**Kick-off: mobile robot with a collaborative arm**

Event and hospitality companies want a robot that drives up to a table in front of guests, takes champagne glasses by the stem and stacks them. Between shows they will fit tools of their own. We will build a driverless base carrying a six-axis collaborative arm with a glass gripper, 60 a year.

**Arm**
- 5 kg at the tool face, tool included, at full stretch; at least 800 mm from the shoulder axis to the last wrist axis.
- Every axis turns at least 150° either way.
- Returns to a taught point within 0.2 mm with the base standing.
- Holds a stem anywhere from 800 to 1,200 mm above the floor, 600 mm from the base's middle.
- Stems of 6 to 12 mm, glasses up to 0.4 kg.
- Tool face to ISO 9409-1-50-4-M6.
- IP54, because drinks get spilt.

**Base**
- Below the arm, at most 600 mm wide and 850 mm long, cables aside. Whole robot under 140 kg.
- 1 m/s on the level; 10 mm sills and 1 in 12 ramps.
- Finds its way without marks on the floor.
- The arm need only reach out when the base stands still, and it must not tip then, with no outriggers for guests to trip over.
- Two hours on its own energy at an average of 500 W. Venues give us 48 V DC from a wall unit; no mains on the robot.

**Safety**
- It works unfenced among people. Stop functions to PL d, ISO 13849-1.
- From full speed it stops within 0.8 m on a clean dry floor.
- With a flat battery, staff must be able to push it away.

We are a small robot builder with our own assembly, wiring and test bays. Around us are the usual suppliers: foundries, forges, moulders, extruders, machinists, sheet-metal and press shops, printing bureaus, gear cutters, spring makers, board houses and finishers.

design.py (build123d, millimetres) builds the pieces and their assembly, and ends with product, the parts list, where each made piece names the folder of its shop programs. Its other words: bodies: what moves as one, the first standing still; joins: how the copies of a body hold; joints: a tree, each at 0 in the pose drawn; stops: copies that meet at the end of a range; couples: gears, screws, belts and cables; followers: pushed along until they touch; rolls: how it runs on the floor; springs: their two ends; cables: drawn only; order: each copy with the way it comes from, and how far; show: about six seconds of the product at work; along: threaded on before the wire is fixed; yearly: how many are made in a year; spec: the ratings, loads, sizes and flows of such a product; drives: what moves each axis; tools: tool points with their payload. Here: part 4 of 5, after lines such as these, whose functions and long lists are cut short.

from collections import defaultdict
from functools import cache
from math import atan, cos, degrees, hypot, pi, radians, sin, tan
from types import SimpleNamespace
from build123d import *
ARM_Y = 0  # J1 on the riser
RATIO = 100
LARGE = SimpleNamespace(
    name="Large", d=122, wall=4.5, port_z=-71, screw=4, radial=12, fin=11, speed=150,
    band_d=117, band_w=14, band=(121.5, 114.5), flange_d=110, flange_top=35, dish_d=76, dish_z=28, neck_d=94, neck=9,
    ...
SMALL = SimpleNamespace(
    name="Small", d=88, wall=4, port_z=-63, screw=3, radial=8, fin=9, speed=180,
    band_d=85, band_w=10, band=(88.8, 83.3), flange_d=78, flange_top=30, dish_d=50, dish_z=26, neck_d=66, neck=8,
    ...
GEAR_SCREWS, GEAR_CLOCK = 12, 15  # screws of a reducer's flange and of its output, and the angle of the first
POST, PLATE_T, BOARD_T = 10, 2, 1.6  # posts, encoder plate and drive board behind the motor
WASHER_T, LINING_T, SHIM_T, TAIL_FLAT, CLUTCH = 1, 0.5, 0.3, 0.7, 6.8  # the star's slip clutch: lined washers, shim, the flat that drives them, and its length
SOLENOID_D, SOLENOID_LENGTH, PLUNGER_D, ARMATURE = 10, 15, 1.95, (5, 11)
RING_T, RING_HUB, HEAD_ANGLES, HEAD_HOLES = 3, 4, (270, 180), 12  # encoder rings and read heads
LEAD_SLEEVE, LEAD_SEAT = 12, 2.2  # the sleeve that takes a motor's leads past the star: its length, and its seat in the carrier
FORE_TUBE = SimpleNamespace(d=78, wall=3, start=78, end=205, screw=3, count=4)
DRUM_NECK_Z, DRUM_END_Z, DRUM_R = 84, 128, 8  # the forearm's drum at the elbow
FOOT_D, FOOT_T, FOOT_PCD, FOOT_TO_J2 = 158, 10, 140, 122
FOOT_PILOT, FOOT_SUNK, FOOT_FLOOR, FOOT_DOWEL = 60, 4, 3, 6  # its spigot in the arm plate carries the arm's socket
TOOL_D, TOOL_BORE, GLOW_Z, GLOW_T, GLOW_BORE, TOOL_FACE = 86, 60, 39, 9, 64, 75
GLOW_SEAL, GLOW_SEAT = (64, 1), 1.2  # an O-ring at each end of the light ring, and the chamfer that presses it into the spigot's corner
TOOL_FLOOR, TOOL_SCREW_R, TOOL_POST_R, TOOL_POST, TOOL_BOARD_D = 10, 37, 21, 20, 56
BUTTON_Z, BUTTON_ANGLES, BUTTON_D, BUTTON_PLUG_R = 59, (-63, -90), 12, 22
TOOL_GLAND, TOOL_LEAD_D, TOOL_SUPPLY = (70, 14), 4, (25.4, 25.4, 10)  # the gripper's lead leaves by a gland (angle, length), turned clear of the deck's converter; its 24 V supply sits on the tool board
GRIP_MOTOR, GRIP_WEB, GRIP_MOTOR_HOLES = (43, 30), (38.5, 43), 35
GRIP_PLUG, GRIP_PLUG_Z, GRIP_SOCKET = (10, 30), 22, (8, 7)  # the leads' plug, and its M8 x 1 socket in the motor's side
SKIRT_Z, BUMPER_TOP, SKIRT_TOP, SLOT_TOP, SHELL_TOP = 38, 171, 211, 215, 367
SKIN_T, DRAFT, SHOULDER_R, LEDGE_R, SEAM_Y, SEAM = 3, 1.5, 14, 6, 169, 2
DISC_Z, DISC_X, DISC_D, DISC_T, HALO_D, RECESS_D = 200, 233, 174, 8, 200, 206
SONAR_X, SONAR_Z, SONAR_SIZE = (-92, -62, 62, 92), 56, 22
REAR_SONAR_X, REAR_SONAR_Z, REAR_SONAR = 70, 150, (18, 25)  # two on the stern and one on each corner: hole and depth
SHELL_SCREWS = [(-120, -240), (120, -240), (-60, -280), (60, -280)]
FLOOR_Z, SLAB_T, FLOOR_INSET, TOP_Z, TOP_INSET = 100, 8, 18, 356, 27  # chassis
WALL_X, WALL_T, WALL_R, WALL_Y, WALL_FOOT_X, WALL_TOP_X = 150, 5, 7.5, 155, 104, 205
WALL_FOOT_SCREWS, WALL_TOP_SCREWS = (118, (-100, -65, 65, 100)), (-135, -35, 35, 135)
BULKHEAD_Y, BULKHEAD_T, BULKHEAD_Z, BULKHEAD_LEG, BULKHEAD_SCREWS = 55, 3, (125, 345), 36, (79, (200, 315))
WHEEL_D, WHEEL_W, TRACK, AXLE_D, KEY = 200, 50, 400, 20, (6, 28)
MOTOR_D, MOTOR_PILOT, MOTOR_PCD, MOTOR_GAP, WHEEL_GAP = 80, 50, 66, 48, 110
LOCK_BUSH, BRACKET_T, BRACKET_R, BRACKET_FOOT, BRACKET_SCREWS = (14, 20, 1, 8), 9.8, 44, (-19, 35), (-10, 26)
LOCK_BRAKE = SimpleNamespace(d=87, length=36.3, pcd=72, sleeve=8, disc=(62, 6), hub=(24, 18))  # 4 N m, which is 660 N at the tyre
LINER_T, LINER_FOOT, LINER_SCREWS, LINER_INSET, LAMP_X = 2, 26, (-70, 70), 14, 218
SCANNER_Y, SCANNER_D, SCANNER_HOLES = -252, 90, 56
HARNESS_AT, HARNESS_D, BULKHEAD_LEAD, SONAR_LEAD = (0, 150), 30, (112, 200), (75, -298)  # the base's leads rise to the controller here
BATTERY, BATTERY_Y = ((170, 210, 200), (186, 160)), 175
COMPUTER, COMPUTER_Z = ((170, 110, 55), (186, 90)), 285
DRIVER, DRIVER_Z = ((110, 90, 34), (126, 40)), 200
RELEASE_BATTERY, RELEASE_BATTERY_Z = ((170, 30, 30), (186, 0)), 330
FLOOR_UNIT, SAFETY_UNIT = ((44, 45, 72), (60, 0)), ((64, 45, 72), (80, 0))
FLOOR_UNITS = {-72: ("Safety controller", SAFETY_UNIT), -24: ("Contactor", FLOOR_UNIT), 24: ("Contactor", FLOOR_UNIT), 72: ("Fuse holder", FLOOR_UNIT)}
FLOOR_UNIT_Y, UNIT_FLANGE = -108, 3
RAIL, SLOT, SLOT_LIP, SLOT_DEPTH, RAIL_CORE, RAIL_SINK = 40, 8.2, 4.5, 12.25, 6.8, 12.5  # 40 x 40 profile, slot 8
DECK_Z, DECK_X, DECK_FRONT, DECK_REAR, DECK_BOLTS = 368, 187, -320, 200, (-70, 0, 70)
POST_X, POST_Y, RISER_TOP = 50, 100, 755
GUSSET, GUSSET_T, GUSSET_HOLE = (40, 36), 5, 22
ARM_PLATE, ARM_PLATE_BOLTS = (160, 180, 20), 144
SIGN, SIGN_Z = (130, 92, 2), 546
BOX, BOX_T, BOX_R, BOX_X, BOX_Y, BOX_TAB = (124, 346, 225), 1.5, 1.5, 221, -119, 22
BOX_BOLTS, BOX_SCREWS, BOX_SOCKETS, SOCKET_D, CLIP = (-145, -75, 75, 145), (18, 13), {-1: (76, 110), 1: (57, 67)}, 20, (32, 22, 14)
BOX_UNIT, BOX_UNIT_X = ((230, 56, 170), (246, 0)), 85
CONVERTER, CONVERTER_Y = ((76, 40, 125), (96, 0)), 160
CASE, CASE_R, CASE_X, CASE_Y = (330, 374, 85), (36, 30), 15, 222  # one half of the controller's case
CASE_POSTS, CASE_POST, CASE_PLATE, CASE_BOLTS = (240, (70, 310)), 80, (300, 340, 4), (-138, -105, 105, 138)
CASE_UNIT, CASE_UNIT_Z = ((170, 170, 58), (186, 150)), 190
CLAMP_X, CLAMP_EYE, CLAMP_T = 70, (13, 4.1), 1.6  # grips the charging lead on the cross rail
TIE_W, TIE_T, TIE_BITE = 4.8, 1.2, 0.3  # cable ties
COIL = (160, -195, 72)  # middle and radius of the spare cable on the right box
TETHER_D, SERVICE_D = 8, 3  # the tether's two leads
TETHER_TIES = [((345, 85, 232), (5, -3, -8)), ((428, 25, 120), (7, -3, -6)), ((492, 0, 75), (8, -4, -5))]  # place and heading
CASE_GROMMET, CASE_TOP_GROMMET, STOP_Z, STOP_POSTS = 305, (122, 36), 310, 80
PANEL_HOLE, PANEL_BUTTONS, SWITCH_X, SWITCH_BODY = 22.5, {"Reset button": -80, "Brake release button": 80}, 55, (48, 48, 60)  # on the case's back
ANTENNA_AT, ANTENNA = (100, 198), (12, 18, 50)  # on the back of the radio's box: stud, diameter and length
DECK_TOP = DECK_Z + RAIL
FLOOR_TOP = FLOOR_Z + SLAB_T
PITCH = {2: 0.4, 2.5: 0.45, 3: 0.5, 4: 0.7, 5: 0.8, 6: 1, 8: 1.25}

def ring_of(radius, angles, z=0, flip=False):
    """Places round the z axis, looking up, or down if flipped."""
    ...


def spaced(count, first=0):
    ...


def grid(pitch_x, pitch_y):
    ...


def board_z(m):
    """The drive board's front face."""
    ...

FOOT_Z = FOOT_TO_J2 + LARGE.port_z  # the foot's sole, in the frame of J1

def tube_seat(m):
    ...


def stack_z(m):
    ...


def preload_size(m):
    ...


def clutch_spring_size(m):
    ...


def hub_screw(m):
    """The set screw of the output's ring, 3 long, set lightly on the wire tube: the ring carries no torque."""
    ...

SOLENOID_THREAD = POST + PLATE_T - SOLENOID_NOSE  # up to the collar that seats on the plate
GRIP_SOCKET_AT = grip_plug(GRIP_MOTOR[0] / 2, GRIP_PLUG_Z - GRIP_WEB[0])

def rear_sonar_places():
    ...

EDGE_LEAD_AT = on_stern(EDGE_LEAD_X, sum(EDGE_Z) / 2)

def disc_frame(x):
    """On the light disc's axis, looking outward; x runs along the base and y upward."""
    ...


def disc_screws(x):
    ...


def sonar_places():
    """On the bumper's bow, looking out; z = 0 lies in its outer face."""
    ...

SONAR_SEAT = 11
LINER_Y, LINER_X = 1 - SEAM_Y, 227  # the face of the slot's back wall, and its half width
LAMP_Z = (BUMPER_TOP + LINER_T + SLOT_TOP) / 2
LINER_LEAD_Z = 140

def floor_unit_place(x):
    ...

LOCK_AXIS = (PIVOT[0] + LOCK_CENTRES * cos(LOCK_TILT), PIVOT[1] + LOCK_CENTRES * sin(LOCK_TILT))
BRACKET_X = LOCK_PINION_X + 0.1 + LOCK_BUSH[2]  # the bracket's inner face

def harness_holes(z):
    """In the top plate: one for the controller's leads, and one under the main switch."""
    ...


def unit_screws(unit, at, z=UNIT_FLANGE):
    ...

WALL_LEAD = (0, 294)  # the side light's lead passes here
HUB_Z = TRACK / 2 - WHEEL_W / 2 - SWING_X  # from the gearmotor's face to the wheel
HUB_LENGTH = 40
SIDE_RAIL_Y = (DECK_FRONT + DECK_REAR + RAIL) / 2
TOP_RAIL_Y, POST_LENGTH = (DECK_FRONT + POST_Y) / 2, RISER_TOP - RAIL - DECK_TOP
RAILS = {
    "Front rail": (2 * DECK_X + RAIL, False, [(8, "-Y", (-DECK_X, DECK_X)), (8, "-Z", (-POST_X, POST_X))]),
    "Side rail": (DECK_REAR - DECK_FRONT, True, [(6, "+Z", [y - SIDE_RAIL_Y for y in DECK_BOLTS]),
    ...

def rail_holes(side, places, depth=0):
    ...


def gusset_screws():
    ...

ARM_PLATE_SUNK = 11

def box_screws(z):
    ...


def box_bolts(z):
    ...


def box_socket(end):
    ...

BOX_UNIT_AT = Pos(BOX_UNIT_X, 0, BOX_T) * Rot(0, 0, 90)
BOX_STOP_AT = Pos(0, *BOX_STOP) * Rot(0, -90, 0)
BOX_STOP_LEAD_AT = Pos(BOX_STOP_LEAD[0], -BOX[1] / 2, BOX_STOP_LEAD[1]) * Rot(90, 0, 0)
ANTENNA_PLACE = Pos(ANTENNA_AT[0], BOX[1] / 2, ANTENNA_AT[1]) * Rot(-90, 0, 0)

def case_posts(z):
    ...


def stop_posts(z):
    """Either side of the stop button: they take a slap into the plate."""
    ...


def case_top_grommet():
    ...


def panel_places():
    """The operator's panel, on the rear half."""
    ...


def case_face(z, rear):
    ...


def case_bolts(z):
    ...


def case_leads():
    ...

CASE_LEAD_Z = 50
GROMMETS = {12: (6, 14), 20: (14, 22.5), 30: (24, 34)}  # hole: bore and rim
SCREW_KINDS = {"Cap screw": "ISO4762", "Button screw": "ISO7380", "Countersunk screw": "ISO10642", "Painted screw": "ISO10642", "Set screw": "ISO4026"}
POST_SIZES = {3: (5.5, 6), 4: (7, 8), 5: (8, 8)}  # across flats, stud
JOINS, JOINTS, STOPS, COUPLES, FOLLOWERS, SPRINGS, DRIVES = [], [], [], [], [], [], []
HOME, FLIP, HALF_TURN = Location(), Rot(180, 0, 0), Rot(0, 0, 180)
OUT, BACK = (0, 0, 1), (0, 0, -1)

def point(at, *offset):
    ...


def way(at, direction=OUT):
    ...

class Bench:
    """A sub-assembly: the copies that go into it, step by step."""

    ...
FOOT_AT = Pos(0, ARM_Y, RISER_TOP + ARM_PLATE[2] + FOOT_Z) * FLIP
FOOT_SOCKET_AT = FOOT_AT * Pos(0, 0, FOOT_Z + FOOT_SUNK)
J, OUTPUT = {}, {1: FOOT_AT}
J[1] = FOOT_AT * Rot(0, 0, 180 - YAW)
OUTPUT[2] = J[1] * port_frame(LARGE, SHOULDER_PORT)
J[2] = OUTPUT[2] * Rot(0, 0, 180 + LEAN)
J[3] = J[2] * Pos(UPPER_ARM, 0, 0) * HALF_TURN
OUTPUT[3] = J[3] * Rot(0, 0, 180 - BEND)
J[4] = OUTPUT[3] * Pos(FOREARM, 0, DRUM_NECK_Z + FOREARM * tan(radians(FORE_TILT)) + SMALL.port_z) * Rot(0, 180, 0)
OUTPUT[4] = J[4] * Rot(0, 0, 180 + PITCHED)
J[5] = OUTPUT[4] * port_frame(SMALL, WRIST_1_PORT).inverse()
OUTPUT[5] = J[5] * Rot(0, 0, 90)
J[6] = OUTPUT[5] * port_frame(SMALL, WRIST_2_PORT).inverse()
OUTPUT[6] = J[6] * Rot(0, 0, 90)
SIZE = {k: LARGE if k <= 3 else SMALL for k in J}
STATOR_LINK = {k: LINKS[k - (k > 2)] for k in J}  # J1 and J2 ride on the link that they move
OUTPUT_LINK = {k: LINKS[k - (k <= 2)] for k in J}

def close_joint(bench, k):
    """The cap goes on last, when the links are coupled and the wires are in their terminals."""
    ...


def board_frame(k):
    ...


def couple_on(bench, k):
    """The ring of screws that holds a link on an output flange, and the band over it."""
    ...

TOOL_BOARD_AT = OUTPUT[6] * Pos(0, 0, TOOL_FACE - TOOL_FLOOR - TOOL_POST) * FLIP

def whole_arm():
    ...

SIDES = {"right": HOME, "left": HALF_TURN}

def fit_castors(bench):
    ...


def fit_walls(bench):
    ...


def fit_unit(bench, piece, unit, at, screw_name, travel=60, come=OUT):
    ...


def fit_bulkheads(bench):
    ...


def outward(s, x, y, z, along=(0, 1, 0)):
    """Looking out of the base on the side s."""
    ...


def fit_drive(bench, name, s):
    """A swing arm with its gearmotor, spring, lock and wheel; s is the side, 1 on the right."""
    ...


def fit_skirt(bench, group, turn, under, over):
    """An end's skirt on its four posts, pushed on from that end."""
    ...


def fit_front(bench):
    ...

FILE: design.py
def fit_skins(bench):
    bench.put("Top plate", HOME)
    bench.screws("Countersunk screw M6x20", *[Pos(s * DECK_X, y, TOP_Z + SLAB_T) for s in (-1, 1) for y in WALL_TOP_SCREWS])
    bench.put("Grommet 30x8", *harness_holes(TOP_Z + SLAB_T))
    shell = bench.put("Upper shell", *SIDES.values(), come=(0, -1, 0), travel=200)  # they slide off under the deck
    bench.screws("Button screw M4x10", *[turn * Pos(x, y, SHELL_TOP) for turn in SIDES.values() for x, y in SHELL_SCREWS])
    bench.put("Nose trim", HOME, come=(0, -1, 0), glue=shell)
    for turn in SIDES.values():
        bench.put(f"Post M5x{DISC_X - SKIN_T - WALL_X}", *[turn * p for p in disc_screws(WALL_X)])
        panel = bench.put("Side panel", turn, come=(1, 0, 0))
        bench.put("Light disc", turn * disc_frame(DISC_X))
        bench.screws("Countersunk screw M5x20", *[turn * p for p in disc_screws(DISC_X + DISC_T)])
        bench.put("Side light", turn * disc_frame(DISC_X), glue=panel)


# ---------------------------------------------------------------- the riser
RAIL_Z, ALONG_Y = DECK_Z + RAIL / 2, Rot(0, 0, 90)
BOX_AT = {"left": Pos(-BOX_X, BOX_Y, DECK_TOP), "right": Pos(BOX_X, BOX_Y, DECK_TOP) * HALF_TURN}
CASE_AT = Pos(CASE_X, CASE_Y, DECK_TOP)
CASE_HALF_AT = [CASE_AT * Rot(90, 0, 0), CASE_AT * HALF_TURN * Rot(90, 0, 0)]
CONVERTER_AT = Pos(-DECK_X, CONVERTER_Y, DECK_TOP) * ALONG_Y
ARM_PLATE_AT = Pos(0, ARM_Y, RISER_TOP)
CLAMP_AT = Plane((CLAMP_X, POST_Y + RAIL / 2, RAIL_Z), (-1, 0, 0), (0, 1, 0)).location


def slide_nuts(bench, places, come, travel):
    """Hammer nuts under the lips of a slot, slid in from its end, the farthest first."""
    for at in sorted(places, key=lambda p: Vector(way(p, come)).dot(p.position)):
        bench.put("Hammer nut", at * Pos(0, 0, -SLOT_LIP), come=come, travel=travel)


def portal(rail_name, y):
    """A rail with two posts on it, braced by gussets."""
    group, rail_at = Bench(f"portal on {rail_name.lower()}"), Pos(0, y, RAIL_Z)
    corners = {s: [Pos(s * POST_X + side * RAIL / 2, y, DECK_TOP) * Rot(0, 0, 90 - 90 * side) for side in sides] for s, sides in ((-1, (-1, 1)), (1, (1,)))}
    group.put(rail_name, rail_at)
    slide_nuts(group, [Pos((p * Pos(GUSSET_HOLE, 0)).position) for row in corners.values() for p in row], (1, 0, 0), 320)
    for s, row in corners.items():
        group.put("Post", Pos(s * POST_X, y, DECK_TOP + POST_LENGTH / 2) * Rot(0, -90, 0), come=(1, 0, 0))
        group.screws("Cap screw M8x45", *[rail_at * p for p in rail_holes("-Z", [s * POST_X], RAIL_SINK)])
        slide_nuts(group, [p * Pos(0, 0, GUSSET_HOLE) * Rot(0, 90, 0) for p in row], (-1, 0, 0), POST_LENGTH)
        group.put("Gusset", *row, come=(1, 0, 1))
        group.screws("Cap screw M6x16", *[at * p for at in row for p in gusset_screws()])
    return group


def riser():
    frame = Bench("riser")
    frame.mount(portal("Cross rail", POST_Y))
    slide_nuts(frame, [CLAMP_AT], (-1, 0, 0), 120)
    frame.put("Cable clamp", CLAMP_AT, travel=15)
    frame.screws("Cap screw M6x12", CLAMP_AT * Pos(0, 0, CLAMP_T))
    frame.put("Cross rail", Pos(0, DECK_REAR, RAIL_Z))
    slide_nuts(frame, [CASE_AT * p for p in case_bolts(0)], (1, 0, 0), 320)
    for s, name in ((-1, "left"), (1, "right")):
        at = Pos(s * DECK_X, SIDE_RAIL_Y, RAIL_Z) * ALONG_Y
        frame.put("Side rail", at, come=(0, -s, 0))
        frame.screws("Cap screw M8x45", *[at * p for p in rail_holes("-Y" if s > 0 else "+Y", (POST_Y - SIDE_RAIL_Y, DECK_REAR - SIDE_RAIL_Y), RAIL_SINK)])
        nuts = [Pos((BOX_AT[name] * p).position) * ALONG_Y for p in box_bolts(0)] + unit_screws(CONVERTER, CONVERTER_AT, 0) * (s < 0)
        slide_nuts(frame, nuts, (1, 0, 0), 500)
    frame.mount(portal("Front rail", DECK_FRONT), come=(0, -1, 0))
    frame.screws("Cap screw M8x45", *[Pos(0, DECK_FRONT, RAIL_Z) * p for p in rail_holes("-Y", (-DECK_X, DECK_X), RAIL_SINK)])
    for s in (-1, 1):
        at = Pos(s * POST_X, TOP_RAIL_Y, RISER_TOP - RAIL / 2) * ALONG_Y
        frame.put("Top rail", at)
        slide_nuts(frame, [ARM_PLATE_AT * Pos(s * POST_X, y) * ALONG_Y for _, y in grid(0, ARM_PLATE_BOLTS)], (1, 0, 0), 260)
        frame.screws("Cap screw M8x45", *[at * p for p in rail_holes(*RAILS["Top rail"][2][0][1:], RAIL_SINK)])
    return frame


def fit_controller(bench):
    group = Bench("controller")
    group.put("Controller plate", CASE_AT)
    group.put("Grommet 30x4", *[CASE_AT * p for p in case_leads()], travel=15)
    group.put("Arm power module", CASE_AT * case_face(CASE_UNIT_Z, 1))
    fit_unit(group, "Arm control computer", CASE_UNIT, CASE_AT * case_face(CASE_UNIT_Z, 0), "Cap screw M4x16")
    group.put("Nut M4", *unit_screws(CASE_UNIT, CASE_AT * case_face(CASE_UNIT_Z, 1)), travel=70)
    group.put(f"Post M4x{CASE_POST}", *[CASE_HALF_AT[0] * p for p in case_posts(CASE_PLATE[2] / 2)])
    group.put(f"Pillar M4x{CASE_POST}", *[CASE_HALF_AT[1] * p for p in case_posts(CASE_PLATE[2] / 2)])
    group.put(f"Post M4x{CASE_POST}", *[CASE_HALF_AT[1] * p for p in stop_posts(CASE_PLATE[2] / 2)])
    group.put("Nut M4", *[CASE_HALF_AT[0] * p for p in stop_posts(CASE_PLATE[2] / 2)], travel=15)
    bench.mount(group)
    bench.screws("Cap screw M6x12", *[CASE_AT * p for p in case_bolts(CASE_PLATE[2])])
    front, rear = Bench("case front"), Bench("case rear")
    front.put("Case front", CASE_HALF_AT[0])
    front.put("Grommet 20x3", CASE_HALF_AT[0] * Pos(0, CASE_GROMMET, CASE[2]), CASE_HALF_AT[0] * case_top_grommet(), travel=15)
    rear.put("Case rear", CASE_HALF_AT[1])
    for name in ("Emergency stop", *PANEL_BUTTONS):
        rear.put(name, PANEL[name], travel=60)
        rear.put("Switch nut" if name in PANEL_BUTTONS else "Emergency stop nut", PANEL[name] * Pos(0, 0, -SKIN_T) * FLIP, travel=55)
    rear.put("Main switch", PANEL["Main switch"] * Pos(0, 0, -SKIN_T), come=BACK)
    rear.put("Switch nut", PANEL["Main switch"])
    bench.mount(front, travel=400)
    bench.mount(rear, CASE_HALF_AT[1], OUT, 100)
    bench.screws("Button screw M4x10", *[half * p for half in CASE_HALF_AT for p in case_posts(CASE[2])], *[CASE_HALF_AT[1] * p for p in stop_posts(CASE[2])])


PANEL = {name: CASE_HALF_AT[1] * at for name, at in panel_places().items()}


def fit_box(bench, name, piece, contents):
    at, group = BOX_AT[name], Bench(name + " box")
    box = group.put(piece, at)
    if contents == "Radio unit":
        group.put("Antenna", at * ANTENNA_PLACE, travel=20)
        group.put("Antenna nut", at * ANTENNA_PLACE * Pos(0, 0, -BOX_T) * FLIP, travel=15)
    else:
        group.put("Emergency stop", at * BOX_STOP_AT, travel=60)
        group.put("Emergency stop nut", at * BOX_STOP_AT * Pos(0, 0, -BOX_T) * FLIP, travel=55)
        group.put("Grommet 12x1.5", at * BOX_STOP_LEAD_AT, travel=15)
    nuts = box_screws(BOX[2] - 2 * BOX_T) + unit_screws(BOX_UNIT, BOX_UNIT_AT, -BOX_T)
    group.put("Clinch nut M4", *[at * p * FLIP for p in nuts], travel=15, press=box)
    sockets = [at * box_socket(end) for end in (-1, 1)]
    group.put("Panel socket", *sockets, travel=20)
    group.put("Socket nut", *[p * Pos(0, 0, -BOX_T) * FLIP for p in sockets], travel=15)
    fit_unit(group, contents, BOX_UNIT, at * BOX_UNIT_AT, "Cap screw M4x8", 240)
    bench.mount(group)
    bench.screws("Cap screw M6x12", *[at * p for p in box_bolts(BOX_T)])
    bench.put("Box lid", at, travel=240)
    bench.put("Lid clip", *[at * Pos(BOX[0] / 2, 0, BOX[2]) * turn * Pos(0, BOX[1] / 2) for turn in SIDES.values()])
    bench.screws("Button screw M4x10", *[at * p for p in box_screws(BOX[2] + BOX_T)])
    for socket in sockets:
        bench.put("White plug" if name == "right" and socket.position.Y < 0 else "Panel plug", socket, travel=12)


TETHER_TIE_AT = [Plane(at, z_dir=heading).location * Rot(0, 0, 110 * k) for k, (at, heading) in enumerate(TETHER_TIES)]


def build_robot():
    robot = Bench("robot")
    robot.put("Floor plate", HOME)
    fit_castors(robot)
    fit_walls(robot)
    for x, (name, unit) in FLOOR_UNITS.items():
        fit_unit(robot, name, unit, floor_unit_place(x), "Cap screw M4x10")
    fit_bulkheads(robot)
    fit_drive(robot, "right", 1)
    fit_drive(robot, "left", -1)
    fit_front(robot)
    fit_unit(robot, "Battery", BATTERY, Pos(0, BATTERY_Y, FLOOR_TOP), "Cap screw M6x10", 280, (0, 1, 0))  # it slides in from the rear
    stern = Bench("rear skirt")
    skirt = stern.put("Rear skirt", HALF_TURN)
    stern.put("Rear sonar", *[HALF_TURN * p for p in rear_sonar_places()], glue=skirt)
    stern.put("Safety edge", HALF_TURN, come=(0, -1, 0), glue=skirt)
    fit_skirt(robot, stern, HALF_TURN, SKIRT_TOP - SKIN_T, SKIRT_TOP)
    fit_skins(robot)
    robot.put("Deck spacer", *[Pos(s * DECK_X, 0, TOP_Z + SLAB_T) for s in (-1, 1)])
    robot.mount(riser())
    robot.screws("Cap screw M6x50", *[Pos(s * DECK_X, y, DECK_TOP - RAIL_SINK) for s in (-1, 1) for y in DECK_BOLTS])
    fit_controller(robot)
    fit_box(robot, "left", "Radio box body", "Radio unit")
    fit_box(robot, "right", "Box body", "Battery charger")
    fit_unit(robot, "Converter", CONVERTER, CONVERTER_AT, "Cap screw M6x12")
    sign = robot.put("Sign plate", Pos(0, DECK_FRONT - RAIL / 2, SIGN_Z) * Rot(90, 0, 0))
    JOINS.extend([sign, post, "glue"] for post in ("Post-3", "Post-4"))
    plate = robot.put("Arm plate", ARM_PLATE_AT)
    robot.screws("Cap screw M6x20", *[ARM_PLATE_AT * Pos(x, y, ARM_PLATE[2] - ARM_PLATE_SUNK) for x, y in grid(2 * POST_X, ARM_PLATE_BOLTS)])
    robot.put("Dowel 6x16", ARM_PLATE_AT * Pos(FOOT_PCD / 2, 0, ARM_PLATE[2] - 9), press=plate)
    foot = Bench("foot")
    foot.put("Foot", FOOT_AT)
    foot.put("Panel socket", FOOT_SOCKET_AT, travel=20)
    foot.put("Socket nut", FOOT_SOCKET_AT * Pos(0, 0, -FOOT_FLOOR) * FLIP)
    robot.mount(foot)
    robot.screws("Cap screw M8x20", *[FOOT_AT * p for p in ring_of(FOOT_PCD / 2, spaced(4, 45), FOOT_Z - FOOT_T, flip=True)])
    robot.mount(whole_arm(), travel=30)
    couple_on(robot, 1)
    for k in J:
        close_joint(robot, k)
    robot.put("Panel plug", FOOT_SOCKET_AT, travel=80)
    ties = [robot.lay("Tether tie", at) for at in TETHER_TIE_AT]
    return robot.steps + [{"put": ties, "in_place": "tied"}]


ORDER = build_robot()


# ================================================================ cables
CABLES = []
BUS, BUS_D = {"red": 2.3, "black": 0, "blue": -2.3}, 2.2  # 48 V and 0 V, each 1.5 mm2 in FEP, and the CAN pair, side by side
ENTRY_Z, CAN_PLUG_Z, TOOL_TERMINAL_X = BOARD_T + 3, BOARD_T + 6, -11  # a screw terminal's mouth, and the top of a CAN plug
SIGNAL_Z = BOARD_T + 10  # the signal leads arch over to their plugs


def cable(d, colour, stations):
    CABLES.append({"d": d, "finish": f"{colour} rubber",
                   "through": [[body, [round(v, 2) for v in at], [round(v, 4) for v in heading.normalized()]] for body, at, heading in stations]})


def runs(d, corners, body="base", at=HOME):
    """Straight runs between corners, with bends of four diameters where there is room."""
    points = [Vector(point(at, *corner)) for corner in corners]
    legs = [b - a for a, b in zip(points, points[1:])]
    stations = [(body, points[0], legs[0])]
    for k, (before, after) in enumerate(zip(legs, legs[1:])):
        room = min(before.length * (0.49 if k else 0.98), after.length * (0.49 if k < len(legs) - 2 else 0.98))
        reach = min(4 * d * tan(radians(before.get_angle(after) / 2)), room)
        stations += [(body, points[k + 1] - before.normalized() * reach, before), (body, points[k + 1] + after.normalized() * reach, after)]
    return stations + [(body, points[-1], legs[-1])]


def lead(d, colour, *corners, body="base", at=HOME):
    cable(d, colour, runs(d, corners, body, at))


def pair(d, colour, shift, *corners):
    """Two wires side by side."""
    for s in (-1, 1):
        lead(d, colour, *corners, at=Pos(Vector(shift).normalized() * s * 0.55 * d))


def drape(before, points, after):
    """A free length between two held ones, through (body, x, y, z) points."""
    places = [before[-1][1], *[Vector(p[1:]) for p in points], after[0][1]]
    return before + [(p[0], b, (b - a).normalized() + (c - b).normalized()) for p, a, b, c in zip(points, places, places[1:], places[2:])] + after


def backward(stations):
    return [(body, at, -heading) for body, at, heading in stations[::-1]]


def station(body, at, offset, heading):
    return body, Vector(point(at, *offset)), Vector(way(at, heading))


def bus_pole(m, colour):
    """Across a board: the two poles of a screw terminal, and the CAN socket beside it."""
    return {"red": -m.pole, "black": 0, "blue": m.pole / 2 + 4}[colour]


def over_board(k, colour, y, start, side):
    """Up through a drive board at x = start, and on to the terminal or CAN socket on that side of its hole."""
    m, at, body = SIZE[k], board_frame(k), STATOR_LINK[k]
    x, pole = side * m.terminal_x, bus_pole(m, colour)
    if colour != "blue":
        return [station(body, at, (start, -y, ENTRY_Z - 7), OUT), *[station(body, at, (u, v, ENTRY_Z), (-1, 0, 0)) for u, v in ((start - 7, (pole - y) / 2), (x, pole))]]
    return [station(body, at, (start, -y, 0), OUT), station(body, at, (start, -y, CAN_PLUG_Z), OUT),
            station(body, at, ((start + x) / 2, (pole - y) / 2, CAN_PLUG_Z + (start - x) / 2), (x - start, pole + y, 0)),
            station(body, at, (x, pole, CAN_PLUG_Z), BACK), station(body, at, (x, pole, BOARD_T), BACK)]


def through_joint(k, colour):
    """From the output flange along the wire tube, where the wires twist, to the board."""
    return [station(OUTPUT_LINK[k], OUTPUT[k], (0, BUS[colour], SIZE[k].flange_top - 2), BACK)] + over_board(k, colour, BUS[colour], 0, -1)


def from_port(k, colour):
    """From a housing's side port, behind the motor and through the board's notch."""
    m, y = SIZE[k], BUS[colour]
    x = m.board_d / 2 - 3
    return [station(STATOR_LINK[k], J[k], (x + 18, y, m.carrier_z - 2), (-1, 0, 0))] + over_board(k, colour, y, x, 1)


def motor_terminal(m):
    return m.window[0] + 3 * m.lead_d + 4.5, m.window[1]


def wire_joint(k):
    """The signal leads rise through the board's windows, and are plugged in on its outer face."""
    m, body, at = SIZE[k], STATOR_LINK[k], J[k]
    board, plate, head, (wx, wy), (ex, ey) = board_z(m), m.carrier_z - POST, m.ring_d / 2 + 4.5, m.window, m.encoder_window

    def from_windings(angle):
        way_out = at * Rot(0, 0, m.lead_angle) * Pos(m.lead_r, 0) * Rot(0, 0, angle)
        return [station(body, way_out, (0.8 * m.lead_d, 0, z), BACK) for z in (stack_z(m) - m.coil, plate + 1.5)]

    def to_socket(name, x, y, *before):
        return runs(1.2, [*before, (x, y, board - SIGNAL_Z), (*m.sockets[name], board - SIGNAL_Z), (*m.sockets[name], board - BOARD_T)], body, at)
    for phase in (-1, 0, 1):
        y, bend = wy + phase * m.pole, 3 * m.lead_d
        cable(m.lead_d, "yellow", from_windings(90 * phase - 90) + [
            station(body, at, (wx, y, board - ENTRY_Z + bend), BACK), *[station(body, at, (u, y, board - ENTRY_Z), (1, 0, 0)) for u in (wx + bend, motor_terminal(m)[0])]])
    back = plate - PLATE_T
    cable(1.2, "grey", from_windings(90) + to_socket("thermistor", wx, wy + m.pole / 2, (wx, wy + m.pole / 2, board)))
    cable(1.2, "grey", to_socket("brake", wx, wy - m.pole / 2, (-4, m.star_r - 1.5, back - 3.5), (wx, wy - m.pole / 2, back - 3.5)))
    cable(1.2, "grey", [station(body, at, (0, -head, plate), BACK)] + to_socket("rotor encoder", ex + 2, ey, (ex + 2, ey, board)))
    cable(1.2, "grey", to_socket("output encoder", ex - 2, ey, (-head, 0, back - RING_T), (-head, 0, back - 6.7), (ex - 2, ey, back - 6.7)))


def wire_arm():
    level = DECK_TOP + CASE_GROMMET + 3.7
    feed = runs(7, [(CASE_X, 255, UNIT_Z + 85), (CASE_X, 255, level), (CASE_X, 125, level)])
    cable(7, "black", drape(feed, [("base", 0, ARM_Y + 28, 708)], [station("base", FOOT_SOCKET_AT, (0, 0, 36), BACK)]))
    for colour, y in BUS.items():
        cable(BUS_D, colour, [station("base", FOOT_SOCKET_AT, (0, y, -12), BACK)] + through_joint(1, colour))
        cable(BUS_D, colour, backward(from_port(1, colour))[:-1] + through_joint(2, colour))
        cable(BUS_D, colour, backward(from_port(2, colour)) + from_port(3, colour))
        drum = runs(BUS_D, [(0, y, LARGE.dish_z + 20), (0, y, DRUM_NECK_Z), (FORE_TUBE.start, y, DRUM_NECK_Z + 4)], "forearm", OUTPUT[3])
        cable(BUS_D, colour, backward(through_joint(3, colour)) + drum + from_port(4, colour))
        for k in (4, 5):
            cable(BUS_D, colour, backward(through_joint(k, colour)) + from_port(k + 1, colour)[1:])
        pole = bus_pole(SMALL, colour)
        ends = [((0, pole, BOARD_T), BACK)] if colour == "blue" else [((x, pole, ENTRY_Z), (-1, 0, 0)) for x in (-7, TOOL_TERMINAL_X)]
        cable(BUS_D, colour, backward(through_joint(6, colour)) + [station("tool", TOOL_BOARD_AT, *end) for end in ends])
    for k in J:
        wire_joint(k)
    for angle in BUTTON_ANGLES:
        for y in (-0.6, 0.6):
            lead(1, "grey", (TOOL_D / 2 - 12, y, BUTTON_Z), (BUTTON_PLUG_R, y, BUTTON_Z),
                 (BUTTON_PLUG_R, y, TOOL_FACE - TOOL_FLOOR - TOOL_POST), body="tool", at=OUTPUT[6] * Rot(0, 0, angle))


UNIT_Z = DECK_TOP + CASE_UNIT_Z


UNITS_TOP, BATTERY_TOP, CASE_LEVEL = FLOOR_TOP + FLOOR_UNIT[0][2], FLOOR_TOP + BATTERY[0][2], DECK_TOP + CASE_LEAD_Z
SAFETY_X, SECOND_CONTACTOR_X, FIRST_CONTACTOR_X, FUSES_X = FLOOR_UNITS
SWING_ARMS = {1: "right swing arm", -1: "left swing arm"}


def to_deck(start, s, shift, at_hole):
    """From the front bay through both bulkheads, over the battery and up through the top plate."""
    u, v, hx, hy, low = s * (BULKHEAD_LEAD[0] + shift[0]), BULKHEAD_LEAD[1] + shift[1], at_hole[0], HARNESS_AT[1] + at_hole[1], TOP_Z - 24 + shift[1]
    return [start, (*start[:2], v), (u, start[1], v), (u, hy, v), (u, hy, low), (hx, hy, low), (hx, hy, DECK_Z + 22)]


def link(x0, x1, y, rise):
    """From one unit on the floor plate over to another."""
    return (x0, y, UNITS_TOP), (x0, y, UNITS_TOP + rise), (x1, y, UNITS_TOP + rise), (x1, y, UNITS_TOP)


def wire_stop_circuit():
    (x, z), level, back = BULKHEAD_LEAD, DECK_TOP + STOP_Z, CASE_Y + CASE[2] - 45
    pair(2, "yellow", (1, 1, 1), *to_deck((SAFETY_X + 16, -95, UNITS_TOP), -1, (4, 7), (0, 2)), (0, HARNESS_AT[1] + 2, level + 7), (CASE_X, 200, level + 7), (CASE_X, back, level + 7))  # stop button
    lead(3, "yellow", (0, SCANNER_Y + SCANNER_D / 2, LINER_LEAD_Z + 7), (0, -154, LINER_LEAD_Z + 7), (0, -154, 203), (SAFETY_X, -126, 203), (SAFETY_X, -126, UNITS_TOP))  # scanner's safety outputs
    for to, y, rise in ((SECOND_CONTACTOR_X - 14, -122, 12), (FIRST_CONTACTOR_X, -127, 14)):  # each contactor's coil and mirror contact
        lead(3, "yellow", *link(SAFETY_X + 14, to, y, rise))
    for s in (-1, 1):  # each wheel driver's stop and torque-off inputs
        u, y = s * (x - 9), s * (BULKHEAD_Y - 18)
        lead(2.5, "yellow", (SAFETY_X + 6 * s, -101, UNITS_TOP), (SAFETY_X + 6 * s, -101, z - 1), (u, -101, z - 1), (u, -15, z - 1), (s * 78, y, z - 1), (s * 55, y, z - 1))
    lead(2.5, "yellow", *to_deck((SAFETY_X - 8, -106, UNITS_TOP), -1, (-5, -2), (-1, 9)), (CASE_X - 1, 200, CASE_LEVEL + 7), (CASE_X - 1, 238, CASE_LEVEL + 7), (CASE_X - 1, 238, UNIT_Z - 85))  # arm's power module
    lead(2.5, "yellow", *to_deck((SAFETY_X - 14, -109, UNITS_TOP), -1, (-8, -5), (2.5, 9.5)), (2.5, 175, CASE_LEVEL + 20), (2.5, 175, UNIT_Z - 85))  # arm's control computer

    def to_button(name, side):
        u = PANEL[name].position.X
        return (CASE_X + 20 * side, 156, level), (CASE_X + 8 * side, 205, level), (CASE_X + 8 * side, 234, level), (CASE_X + side * STOP_POSTS / 2, 242, level + 14), (u, 250, level), (u, back, level)
    lead(2.5, "yellow", *to_deck((SAFETY_X + 10, -98, UNITS_TOP), 1, (-8, -5), (9.5, 0)), *to_button("Reset button", 1))
    lead(3, "yellow", (0, SCANNER_Y + SCANNER_D / 2, LINER_LEAD_Z - 8), (0, -152, LINER_LEAD_Z - 8), (SAFETY_X + 12, -152, LINER_LEAD_Z - 8),
         (SAFETY_X + 12, FLOOR_UNIT_Y - SAFETY_UNIT[0][0] / 2, LINER_LEAD_Z - 8))  # chooses the scanner's field
    for s in (-1, 1):  # each wheel's encoder and its lock's switch, passed on by its driver
        u, y = s * (x + 8), s * (BULKHEAD_Y - 18)
        lead(2.5, "grey", (s * 55, y, 187), (s * 82, y, 187), (u, -20, z - 5), (u, -80, z - 5), (SAFETY_X + 8 * s, -80, z - 5), (SAFETY_X + 8 * s, -80, UNITS_TOP))
    (bx, by, bz), (_, sy, sz) = point(BOX_AT["right"] * BOX_STOP_LEAD_AT), point(BOX_AT["right"] * BOX_STOP_AT)
    lead(3, "yellow", *to_deck((SAFETY_X + 19, -78, UNITS_TOP), 1, (2, 9), (CASE_X + SWITCH_X, -7)), (155, 129, DECK_Z + 22), (155, 129, bz), (bx, by + 22, bz),
         (bx, by - 25, bz), (bx, by - 25, sz), (bx, sy + 10.5, sz))  # second stop button
    (x0, y0, z0), (x1, y1, _) = [point(HALF_TURN * EDGE_LEAD_AT, 0, 0, -depth) for depth in (0, 11)]
    lead(3, "yellow", (x0, y0, z0), (x1, y1, z0), (x1, y1, STERN_LEAD_Z + 7), *from_stern(-92, 0), (0, -66, 140), (-30, -74, 158),
         (SAFETY_X + SAFETY_UNIT[0][1] / 2, -82, 158))  # safety edge

    end, under, y = -RELEASE_BATTERY[0][0] / 2, RELEASE_BATTERY_Z - RELEASE_BATTERY[0][1] / 2, BULKHEAD_Y - RELEASE_BATTERY[0][2] / 2
    lead(2.5, "black", (SAFETY_X - 16, -88, UNITS_TOP), (SAFETY_X - 16, -88, z + 3.5), (8.5 - x, -88, z + 3.5), (8.5 - x, y - 8, z + 3.5),
         (8.5 - x, y - 8, RELEASE_BATTERY_Z), (end, y - 8, RELEASE_BATTERY_Z))  # 24 V keeps the release battery charged
    lead(2.5, "grey", (end, y, RELEASE_BATTERY_Z), (-x, y, RELEASE_BATTERY_Z), *to_deck((-x, y, RELEASE_BATTERY_Z), -1, (0, 10), (-5, 8))[2:], *to_button("Brake release button", -1))
    for s, arm in SWING_ARMS.items():  # to the coil of each wheel's brake, in a bow that follows the swing arm
        cable(3, "red", drape([station("base", HOME, (s * 26, y, under), BACK)], on_base((s * 26, 8, 268), (s * 62, -4, 205)), [station(arm, HOME, (s * 26, 0, WHEEL_D / 2 + 32), BACK)]))


STERN_LEAD_Z = 122


def from_stern(x, lane):
    """Beside the battery, under both bulkheads, and between the gearmotors; lane is its place in the row of five."""
    y, z, low = BULKHEAD_Y + 9, STERN_LEAD_Z + 3.5 * (2 - abs(lane)), FLOOR_TOP + 2 + 3.2 * (2 - abs(lane))
    return (x, y, z), (3.2 * lane, y, low), (3.2 * lane, -66, low)


def wire_base():
    (x, z), units, under = BULKHEAD_LEAD, UNITS_TOP, COMPUTER_Z - COMPUTER[0][1] / 2
    driver, low, rise, case = DRIVER_Z + DRIVER[0][1] / 2, TOP_Z - 22, HARNESS_AT[1], CASE_LEVEL
    switch, back, _ = point(PANEL["Main switch"], 0, 0, -SKIN_T - SWITCH_BODY[2])
    lead(5, "red", (switch - 4, rise, BATTERY_TOP), (switch - 4, rise, case), (switch - 4, back, case))  # battery to main switch, and on to the fuses
    lead(5, "red", *to_deck((FUSES_X + 4, -112, units), 1, (0, 0), (switch + 4, 0)), (switch + 4, rise, case), (switch + 4, back, case))
    lead(5, "black", (-60, 110, BATTERY_TOP), (-60, 110, low), (-x, 110, low), (-x, 110, z), (-x, -116, z), (SECOND_CONTACTOR_X - 12, -116, z), (SECOND_CONTACTOR_X - 12, -116, units))  # 0 V
    lead(4, "black", *link(SECOND_CONTACTOR_X - 8, FUSES_X - 8, -112, 17))  # and on to the fuse holder's 0 V bar, for the converter
    for start, end in ((FUSES_X, FIRST_CONTACTOR_X), (FIRST_CONTACTOR_X, SECOND_CONTACTOR_X)):  # wheels' and arm's feeds, through both contactors
        pair(4, "red", (0, 1, 0), *link(start - 8, end + 8, -119, 17))
    for s in (-1, 1):
        y, start = s * (BULKHEAD_Y - 18), SECOND_CONTACTOR_X + s * 6
        lead(6.5, "black", (start, -90, units), (start, -90, z + 6), (s * (x - 4), -90, z + 6), (s * (x - 4), 0, z + 6), (s * 80, y, z + 6), (s * 55, y, z + 6))
        lead(3, "blue", (s * 70, -75, under), (s * 70, -75, z - 7), (s * (x - 4), -75, z - 7), (s * (x - 4), -10, z - 7), (s * 80, y, z - 7), (s * 55, y, z - 7))
        cable(6, "orange", [station("base", HOME, (s * 55, y, 180), (s, 0, 0)), station("base", HOME, (s * 90, y - s * 17, 180), (0.5 * s, -s, -0.2)),
                            station(SWING_ARMS[s], HOME, (s * 88, -s * 8, 135), BACK)])
        pair(1.6, "grey", (0, 1, 0), (s * DISC_X, 0, WALL_LEAD[1]), (s * 90, 0, WALL_LEAD[1]), (s * 40, y, WALL_LEAD[1]), (s * 40, y, driver))
        pair(1.6, "grey", (1, 0, 1), (s * LAMP_X, LINER_Y, LAMP_Z), (s * LAMP_X, -160, LAMP_Z), (s * 110, -160, LAMP_Z), (s * 40, -145, 218), (s * 40, -105, 218), (s * 40, -105, under))
        coil = point(outward(s, BRACKET_X + BRACKET_T + 19, *LOCK_AXIS, (0, 0.5, 0.75 ** 0.5)), LOCK_BRAKE.d / 2, 0, 0)
        lead(3, "orange", (s * 55, y, z + 15), (s * 80, y, z + 15), (s * (x + 8), 20, z - 5), (s * (x + 8), 100, z - 5), (s * (x + 8), WALL_Y + 7, 234),
             (coil[0], WALL_Y + 7, 234), coil)  # coil and switch of the swing arm's lock
    lead(5, "grey", (0, SCANNER_Y + SCANNER_D / 2, LINER_LEAD_Z), (0, -146, LINER_LEAD_Z), (0, -146, 210), (0, -105, 210), (0, -105, under))
    for k, at in enumerate(sonar_places()):
        s, inner = (-1, 1)[k > 1], k in (1, 2)
        (x0, y0, _), (x1, y1, _) = [point(at, 0, 0, -SONAR_SEAT - 8 - depth) for depth in (0, 26)]
        hole, gate, level = s * (SONAR_LEAD[0] + (-2 if inner else 2)), s * 6, LINER_LEAD_Z + (4 if inner else -4)
        lead(3, "grey", (x0, y0, SONAR_Z), (x1, y1, SONAR_Z), (hole, SONAR_LEAD[1], 85), (hole, SONAR_LEAD[1], level), (s * 60, -215, level), (gate, -190, level), (gate, -150, level),
             (s * (12 + 6 * inner), -140, 165), (s * (12 + 6 * inner), -140, 215), (s * (12 + 6 * inner), -105, 215), (s * (12 + 6 * inner), -105, under))
    for k, at in enumerate(rear_sonar_places()):
        s, corner = (1, -1)[k > 1], k % 2
        back, bend = [point(HALF_TURN * at, 0, 0, -REAR_SONAR[1] - depth) for depth in (0, 14)]
        way_on = from_stern(s * (89 + 6 * corner), s * (1 + corner))
        lead(3, "grey", back, bend, (way_on[0][0], bend[1] if corner else 292, way_on[0][2]), *way_on, (*way_on[-1][:2], under))
    lead(6.5, "black", *to_deck((SECOND_CONTACTOR_X + 12, -106, units), 1, (6, 3), (6, 4)), (CASE_X + 4, rise + 12, case), (CASE_X + 4, 255, case), (CASE_X + 4, 255, UNIT_Z - 85))  # 48 V to the arm
    lead(4, "grey", *to_deck((80, -85, under), 1, (3, -7), (6, -3)), (CASE_X + 40, 190, case + 20), (CASE_X + 40, 190, UNIT_Z - 85))  # Ethernet
    for start, shift, at_hole, level in (((FUSES_X, -95, units), (7, 0), (-6, -4), 450), ((SAFETY_X, -112, units), (3, -7), (-6, 3), 470)):  # to the converter, and 24 V back
        lead(4, "black", *to_deck(start, -1, shift, at_hole), (-148, 129, DECK_Z + 22), (-148, 129, level), (20 - DECK_X, 129, level))
    lead(4, "black", (SAFETY_X - 10, -97, units), (SAFETY_X - 10, -97, under))
    lead(4, "black", (CASE_X - 50, 190, UNIT_Z - 85), (CASE_X - 50, 190, case), (CASE_X - 5, 190, case), (CASE_X - 5, 250, case), (CASE_X - 5, 250, UNIT_Z - 85))  # 24 V and CAN
    lead(4, "black", (20 - DECK_X, 135, 495), (-145, 129, 495), (-145, 129, DECK_Z + 22), (-70, 160, DECK_Z + 22), (-60, 175, case), (-60, 175, UNIT_Z - 85))

def wire_boxes():
    ends = {(name, end): BOX_AT[name] * box_socket(end) for name in BOX_AT for end in (-1, 1)}
    for (name, end), at in ends.items():
        x, z = BOX_SOCKETS[end]
        cable(5, "grey", [station("base", at, (0, 0, -12), BACK), station("base", BOX_AT[name], (BOX_UNIT_X - 9, end * BOX_UNIT[0][0] / 2, z), (0, -end, 0))])
    x, z = ANTENNA_AT
    lead(3, "black", (x, BOX[1] / 2 - 10, z), (x, 100, z), (x, 100, BOX_T + BOX_UNIT[0][2]), at=BOX_AT["left"])

    def out_of(name, end):
        return [station("base", ends[name, end], (0, 0, 36), OUT)]
    cable(4, "black", out_of("left", 1) + [station("base", CONVERTER_AT, (-CONVERTER[0][0] / 2, -10, 67), (1, 0, 0))])
    level, top = DECK_TOP + CASE_GROMMET, UNIT_Z + 85
    cable(6, "green", drape(out_of("left", -1), [("base", -130, -350, 535), ("base", -114, -335, 580), ("base", -103, -304, 641), ("base", -92, -255, 694), ("base", -45, -120, 700)],
                            runs(6, [(CASE_X, 60, level - 3), (CASE_X, 190, level - 3), (CASE_X, 190, top)])))
    (x, y, z), (u, v, w) = point(ends["right", -1], 0, 0, 36), point(CLAMP_AT, 0, *CLAMP_EYE)
    lead(5, "black", (x, y, z), (x, 112, z), (x, 112, 460), (x - 15, v, 430), (x - 15, v, w), (u - 25, v, w),
         (0, HARNESS_AT[1] - 7, DECK_Z + 22), (0, HARNESS_AT[1] - 7, BATTERY_TOP))
    wire_tether(out_of("right", 1))


def on_base(*points):
    return [("base", *p) for p in points]


def out_of_case(u, v):
    x, y, z = point(CASE_HALF_AT[0] * case_top_grommet())
    return (x + u, y + v, z - 35), (x + u, y + v, z + 8)


def wire_tether(plug):
    """The charger's lead lies coiled on the right box, takes a turn round the front post, and hangs in a loop; the service lead is tied along it."""
    def trailing(offset, d):
        return [*[station("base", at, (offset, 0, along), OUT) for at in TETHER_TIE_AT for along in (-TIE_W / 2, TIE_W / 2)],
                station("base", HOME, (585 + 2 * offset, 2 * offset - 62, 16), (7, -6, -3)), station("base", HOME, (660 + offset, offset - 180, d / 2), (0.6, -0.8, 0))]
    coil = [(COIL[0] + COIL[2] * sin(radians(a)), COIL[1] - COIL[2] * cos(radians(a)), DECK_TOP + BOX[2] + 8 + a / 36) for a in range(60, 1700, 60)]
    hitch = [(45, -255, 668), (20, -315, 650), (42, -348, 652), (80, -346, 658), (143, -320, 670)]
    loop = [(235, -262, 668), (312, -225, 590), (384, -215, 508), (414, -215, 414), (369, -215, 350), (302, -215, 402), (271, -200, 491), (268, -180, 585), (262, -90, 600),
            (255, 10, 480), (275, 90, 340)]
    cable(TETHER_D, "black", drape(plug, on_base((168, -356, 510), (165, -335, 590), (172, -298, 640), *coil, *hitch, *loop), trailing(SERVICE_D / 2, TETHER_D)))
    top = UNIT_Z + 85
    slack = on_base((152, 160, 800), (166, 128, 755), (180, 62, 668), (196, -20, 644), (212, -95, 641), (248, -170, 634), (282, -232, 592), (296, -235, 556), (244, -230, 513),
                    (268, -230, 452), (266, -212, 405), (243, -190, 440), (235, -90, 470), (247, 10, 455), (272, 92, 328))
    cable(SERVICE_D, "black", drape(runs(SERVICE_D, [(85, 178, top), (85, 178, top + 25), *out_of_case(0, -4)]), slack, trailing(-TETHER_D / 2, SERVICE_D)))


def wire_gripper():
    """Four cores rise from the tool board to the gland; their sheathed lead bows over to the gripper's plug."""
    at, r, plug_z = OUTPUT[6] * Rot(0, 0, TOOL_GLAND[0]), TOOL_D / 2, TOOL_FACE + GRIP_PLUG_Z
    for y in (-1.5, -0.5, 0.5, 1.5):
        lead(0.9, "grey", (r - 12, y, BUTTON_Z), (BUTTON_PLUG_R, y, BUTTON_Z), (BUTTON_PLUG_R, y, TOOL_FACE - TOOL_FLOOR - TOOL_POST), body="tool", at=at)
    end = r + TOOL_GLAND[1]
    bow_at, plug_at = [OUTPUT[6] * Rot(0, 0, angle) for angle in ((TOOL_GLAND[0] + 90) / 2, 90)]
    cable(TOOL_LEAD_D, "black", [station("tool", frame, place, heading) for frame, place, heading in (
        (at, (r - 12, 0, BUTTON_Z), (1, 0, 0)), (at, (end, 0, BUTTON_Z), (1, 0, 0)), (bow_at, (end + 18, 0, (BUTTON_Z + plug_z) / 2), (0, 0.5, 1)),
        (plug_at, (GRIP_MOTOR[0] / 2 + GRIP_PLUG[1], 0, plug_z), (-1, 0, 0)))])


wire_arm()
wire_base()
wire_stop_circuit()
wire_boxes()
wire_gripper()


# ================================================================ what the pieces are
def made(material, finish, *names):
    return {name: {"folder": name.lower().replace(" ", "_"), "material": material, "finish": finish} for name in names}


def bought(name, material, finish, grams, *threads):
    return {"bought": name, "material": material, "finish": finish, "grams": grams, **({"threads": list(threads)} if threads else {})}


def thread(d, at, depth, male=False, pitch=None):
    """From a face that looks along +z, into the part."""
    return {"male": male, "d": d, "pitch": pitch or PITCH[d], "from": point(at), "to": point(at, 0, 0, -depth)}


def sized(name):
    return [f"{m.name} {name}" for m in (LARGE, SMALL)]


def spring_washer(size, newtons):
    outer, inner, t = size
    return {**bought(f"wave spring washer {outer:g} x {inner:g} x {t}, {newtons} N as fitted", "spring steel", "blackened steel", round(0.0062 * (outer ** 2 - inner ** 2) * t, 2)), "flexible": True}


def joint_parts(m):
    reducer = f"strain wave reducer, hollow unit {m.frame}, {RATIO} to 1, {m.rated} N m, bore {m.in_bore}, output with h7 spigot and dowel hole"
    motor = f"{m.stator_d} x {m.stack}, bore {m.rotor_bore}, {m.motor_nm} N m, {m.ohms} ohm, wound for {m.speed * RATIO // 6} rpm on 48 V, with thermistor"
    outputs = [thread(m.screw, p, 1.5 * m.screw) for p in ring_of(m.out_pcd / 2, spaced(GEAR_SCREWS), m.out_z)]
    inputs = [thread(3, p, 4.5) for p in ring_of(m.in_pcd / 2, spaced(6), m.in_z, flip=True)]
    return {f"{m.name} {name}": part for name, part in {
        "reducer case": bought(reducer, "alloy steel", "grey steel", m.grams[0]),
        "reducer output": bought(reducer, "bearing steel", "bright steel", m.grams[1], *outputs),
        "reducer input": bought(reducer, "alloy steel", "bright steel", m.grams[2], *inputs),
        "motor stack": bought(f"frameless torque motor {motor}", "laminated silicon steel", "steel", m.motor_grams[0]),
        "motor windings": bought(f"frameless torque motor {motor}", "copper, potted", "copper", m.motor_grams[1]),
        "motor rotor": bought(f"frameless torque motor {motor}", "steel ring with neodymium magnets", "nickel", m.motor_grams[2]),
        "bearing outer ring": {"bought": f"BEARING {m.bearing}"},
        "bearing inner ring": {"bought": f"BEARING {m.bearing}"},
        "preload washer": spring_washer(preload_size(m), 40),
        "clutch spring": spring_washer(clutch_spring_size(m), m.clutch_spring[1]),
        "clutch lining": bought(f"friction lining for slip clutches {m.clutch_d} x {m.tail_d + 0.4:g} x {LINING_T}, dry, friction 0.35 on steel", "resin-bonded fibre", "brown", m.clutch_d / 100),
        "clutch shim": bought(f"shim ring {m.tail_d} x {m.clutch_d - 1} x {SHIM_T}", "spring steel", "bright steel", m.clutch_d / 50),
        "lead sleeve": bought("nylon spacer sleeve {} x {} x {}".format(*m.lead_sleeve, LEAD_SLEEVE), "PA6", "white plastic", 0.3),
        "circlip": bought(f"shaft circlip DIN 471 {m.tail_d} x {m.circlip[1]}", "spring steel", "blackened steel", round(0.05 * m.tail_d * m.circlip[1], 1)),
        "rotor encoder ring": bought(f"magnetic encoder ring, incremental, {m.ring_d} x {m.tail_d} x {RING_T}", "ferrite on steel", "dark grey", m.ring_d // 3),
        "output encoder ring": bought(f"magnetic encoder ring on a hub, absolute, {m.ring_d} x {tube_seat(m)} x {RING_T + RING_HUB}", "ferrite on steel", "dark grey",
                                      m.ring_d // 2, thread(2.5, hub_screw(m), 3))}.items()}


def standard_part(name):
    """Screws, posts, pillars, dowels, clinch nuts and grommets, by the size in their name."""
    kind, size = name.rsplit(" ", 1)
    if kind in SCREW_KINDS:
        return {"bought": f"{SCREW_KINDS[kind]} {size}", **({"finish": ORANGE} if kind == "Painted screw" else {})}
    if kind in ("Dowel", "Clinch nut", "Nut"):
        return {"bought": {"Dowel": "ISO2338 ", "Clinch nut": "CLINCH ", "Nut": "ISO4032 "}[kind] + size}
    d, length = size.strip("M").split("x")
    if kind == "Grommet":
        return bought(f"open rubber grommet, hole {d}, bore {GROMMETS[int(d)][0]}, panel {length}", "rubber", "black rubber", int(d) // 6)
    d, length = int(d), int(length)
    across, stud = POST_SIZES[d]
    grams, top = round(0.0066 * across ** 2 * length, 1), thread(d, Pos(0, 0, length), 2 * d)
    if kind == "Post":
        return bought(f"brass hexagon standoff M{d} x {length}, male-female, {across} across flats", "brass", "brass", grams, top, thread(d, HOME, stud, True))
    return bought(f"brass hexagon standoff M{d} x {length}, female-female, {across} across flats", "brass", "brass", grams, top, thread(d, FLIP, 2 * d))


GREY, ORANGE, WHITE, BLACK = "#3b3c40 paint", "#e8821c paint", "#e9e9e6 plastic", "#1b1b1d paint"
BAR, SHEET, CASTING, STEEL = "aluminium 6061-T6", "aluminium 5052-H32", "aluminium A356", "mild steel S235"
CASTOR = "swivel castor, polyurethane wheel 75 x 25, plate 77 x 67, trail 24, 75 kg"
WHEEL_MOTOR = "brushless servo gearmotor 48 V 200 W, planetary 25 to 1, 15 N m, with 24 V 6 W brake on terminals of its own, and safety-rated encoder"
WHEEL = "polyurethane drive wheel 200 x 50, bore 20 with keyway, aluminium centre"
SPRING_BRAKE = "spring-applied brake 4 N m, 24 V 20 W, bore 11 with keyway, 87 x 36.3, with a microswitch on its armature plate"
SOLENOID = "tubular push solenoid 10 x 15, 16 ohm, stroke 2.5, threaded body: 1 N at full stroke on a 12 V pulse, 0.7 N seated at a third duty (1 W)"
GRIP_DRIVE = "flat brushless servo gearmotor 43 x 30, 24 V, one planetary stage of 8 to 1 inside its stator, 0.65 N m, with encoder, driver and a sunk M8 socket, case and socket sealed to IP65"
PLUG = "circular plug M20, 8 poles, with coupling nut"
PIECES = {
    **made(CASTING, GREY, "Shoulder housing", "Upper arm housing"),
    **made(CASTING, ORANGE, "Elbow drum", "Forearm housing", "Wrist 1 housing", "Wrist 2 housing"),
    **made(BAR, GREY, "Foot", "Upper arm tube"),
    **made(BAR, ORANGE, "Forearm tube"),
    **made("PA12", GREY, "Large cap"),
    **made("PA12", ORANGE, "Wrist cap"),
    **made("rubber NBR", "black rubber", *sized("band"), "Finger pad"),
    **made(BAR, "black anodised", *sized("output flange"), "Arm plate"),
    **made(BAR, "aluminium", *sized("motor carrier"), *sized("wire tube"), "Swing arm", "Spring block", "Pivot block"),
    **made("steel C45", "steel", *sized("rotor shaft"), "Brake pin", "Jaw", "Pinion", "Tool sleeve", "Pivot shaft"),
    **made("spring steel", "steel", *sized("brake star"), *sized("clutch washer")),  # cut from hardened and tempered strip
    **made(SHEET, "aluminium", *sized("encoder plate"), "Chassis wall", "Bulkhead", "Top plate", "Deck spacer"),
    **made(STEEL, "zinc steel", "Floor plate", "Controller plate"),
    **made("FR4", "green", *sized("drive board"), "Tool board"),
    **made("acetal (POM)", "white plastic", *sized("tube bush")),
    **made("spring steel", "steel", "Brake spring", "Wheel spring"),
    **made(BAR, "anodised aluminium", "Tool socket", "Tool flange", "Gripper adapter", "Gripper body", "Gripper cover", "Finger"),
    **made("acrylic", "#2fd06a plastic", "Light ring"),
    **made("ABS", WHITE, "Upper shell", "Bumper", "Rear skirt", "Side panel", "Light disc", "Sign plate"),
    **made("ABS", "#444548 plastic", "Case front", "Case rear"),
    **made("ABS", "black plastic", "Slot floor"),
    **made("PA12", BLACK, "Nose trim"),
    **made("PA12", "#dcdcda paint", "Sonar bezel"),
    **made(SHEET, BLACK, "Slot liner"),
    **made(STEEL, BLACK, "Box body", "Radio box body", "Box lid"),
    **made("stainless steel 304", "stainless steel", "Lid clip"),
    **made("aluminium 6063-T6", "anodised aluminium", *RAILS),
    **made("steel C45", "blackened steel", "Lock sector", "Lock bracket", "Lock pinion"),
    **joint_parts(LARGE), **joint_parts(SMALL),
    "Encoder read head": bought("magnetic encoder read head, 3.3 V", "plastic", "black plastic", 1),
    "Large cap gasket": bought("self-adhesive sealing tape 3 x 1, closed-cell EPDM foam", "EPDM foam", "black rubber", 0.2),
    "Wrist cap gasket": bought("self-adhesive sealing tape 2 x 1, closed-cell EPDM foam", "EPDM foam", "black rubber", 0.1),
    "Light ring seal": {"bought": "ORING {}x{}".format(*GLOW_SEAL)},
    "Brake solenoid": bought(SOLENOID, "steel", "zinc steel", 5, thread(SOLENOID_D, Pos(0, 0, SOLENOID_THREAD), SOLENOID_THREAD, True, 0.75)),
    "Solenoid plunger": bought(SOLENOID, "steel", "bright steel", 1.3),
    "Tool button": bought("panel push button M10, 24 V", "plastic", "black plastic", 3, thread(10, HOME, 12, True, 0.75)),
    "Tool gland": bought("cable gland M10 x 1 for a 4 mm lead, with sealing washer", "brass", "nickel", 8, thread(10, HOME, 8, True, 1)),
    "Tool supply": bought("DC-DC converter 48 V to 24 V, 20 W, 25.4 x 25.4 x 10, soldered to its board", "plastic", "black plastic", 18),
    "Gripper seal": bought("single-lip shaft seal 5 x 10 x 2", "rubber NBR", "black rubber", 0.3),
    "Gripper gearmotor": bought(GRIP_DRIVE, "steel", "black steel", 95, *[thread(3, Pos(p), 6) for p in grid(0, GRIP_MOTOR_HOLES)],
                                thread(GRIP_SOCKET[0], GRIP_SOCKET_AT, GRIP_SOCKET[1], pitch=1)),
    "Gripper motor shaft": bought(GRIP_DRIVE, "steel", "bright steel", 3),
    "Gripper plug": bought("circular plug M8, keyed, 4 poles of 4 A, with coupling screw and a gland for one lead, IP67", "plastic", "black plastic", 6,
                           thread(GRIP_SOCKET[0], HOME, GRIP_SOCKET[1] - 0.5, True, 1)),
    "Castor plate": bought(CASTOR, "steel", "zinc steel", 153),
    "Castor fork": bought(CASTOR, "steel", "zinc steel", 194),
    "Castor wheel": bought(CASTOR, "polyurethane", "dark grey rubber", 87),
    "Wheel gearmotor": bought(WHEEL_MOTOR, "steel", "black paint", 2900, *[thread(6, p, 12) for p in ring_of(MOTOR_PCD / 2, spaced(4, 45))]),
    "Wheel axle": bought(WHEEL_MOTOR, "steel", "bright steel", 310, thread(8, Pos(0, 0, HUB_Z + HUB_LENGTH - 0.5), 16)),
    "Wheel hub": bought(WHEEL, "aluminium", "aluminium", 850),
    "Tyre": bought(WHEEL, "polyurethane", "black rubber", 590),
    "Key": bought("parallel key DIN 6885 A 6x6x28", "steel C45", "steel", 7.5),
    "Wheel washer": bought("large or penny washer ISO7093 M8, 24 x 2, zinc steel", "steel", "zinc steel", 6.2),
    "Pivot bush": bought("flanged composite bush 20 x 23 x 16.5, flange 30", "steel, lined with bronze and PTFE", "bronze", 16),
    "Thrust washer": bought("support washer DIN 988 SS 17 x 24 x 1.5", "spring steel", "bright steel", 2.6),
    "Lock brake": bought(SPRING_BRAKE, "steel", "zinc steel", 820),
    "Lock brake disc": bought(SPRING_BRAKE, "steel, with friction linings", "dark grey", 80),
    "Lock bush": bought("flanged composite bush 12 x 14 x 9, flange 20", "steel, lined with bronze and PTFE", "bronze", 4),
    "Lock key": bought("parallel key DIN 6885 A 4x4x12", "steel C45", "steel", 1.4),
    "Lock circlip": bought("shaft circlip DIN 471 11 x 1", "spring steel", "blackened steel", 0.4),
    "Bump stop": bought("rubber buffer 15 x 15, stud M4 x 10", "rubber", "black rubber", 6, thread(4, HOME, 10, True)),
    "Laser scanner": bought("safety laser scanner 24 V 5 W, 270 degrees, two safety outputs, eight fields chosen by its inputs", "plastic", "black plastic", 1200,
                            *[thread(5, Pos(p) * FLIP, 10) for p in grid(SCANNER_HOLES, SCANNER_HOLES)]),
    "Sonar": bought("ultrasonic range sensor 40 kHz, 24 V", "plastic", "black plastic", 15),
    "Rear sonar": bought("ultrasonic range sensor 40 kHz, 24 V, flush, for a hole of 18", "plastic", "black plastic", 15),
    "Safety edge": bought("pressure-sensitive safety edge 40 x 35, cut to length, self-adhesive, with 8.2 kohm end resistor", "rubber EPDM, hollow", "black rubber", 220),
    "Side light": bought("LED ring light 200 mm, 24 V 4 W, blue", "acrylic", "#6f6cff plastic", 80),
    "Slot light": bought("LED marker lamp 24 V 0.5 W, blue", "acrylic", "#4a48ff plastic", 8),
    "Battery": bought("lithium iron phosphate battery 48 V 25 Ah with BMS, thermistor and a fused charging port", "steel", "black paint", 13500),
    "Fuse holder": bought("three-way fuse holder with 20 A, 15 A and 5 A fuses and a negative bus bar, 58 V", "plastic", "black plastic", 150),
    "Contactor": bought("DC contactor 48 V 50 A, two poles and a mirror contact, coil 24 V", "plastic", "grey plastic", 300),
    "Safety controller": bought("programmable two-channel safety controller 24 V, PL d, with inputs for buttons, scanner, safety edge, two lock switches and two encoders, "
                                "safe speed monitoring, and outputs for stops, contactors and the scanner's fields", "plastic", "yellow plastic", 350),
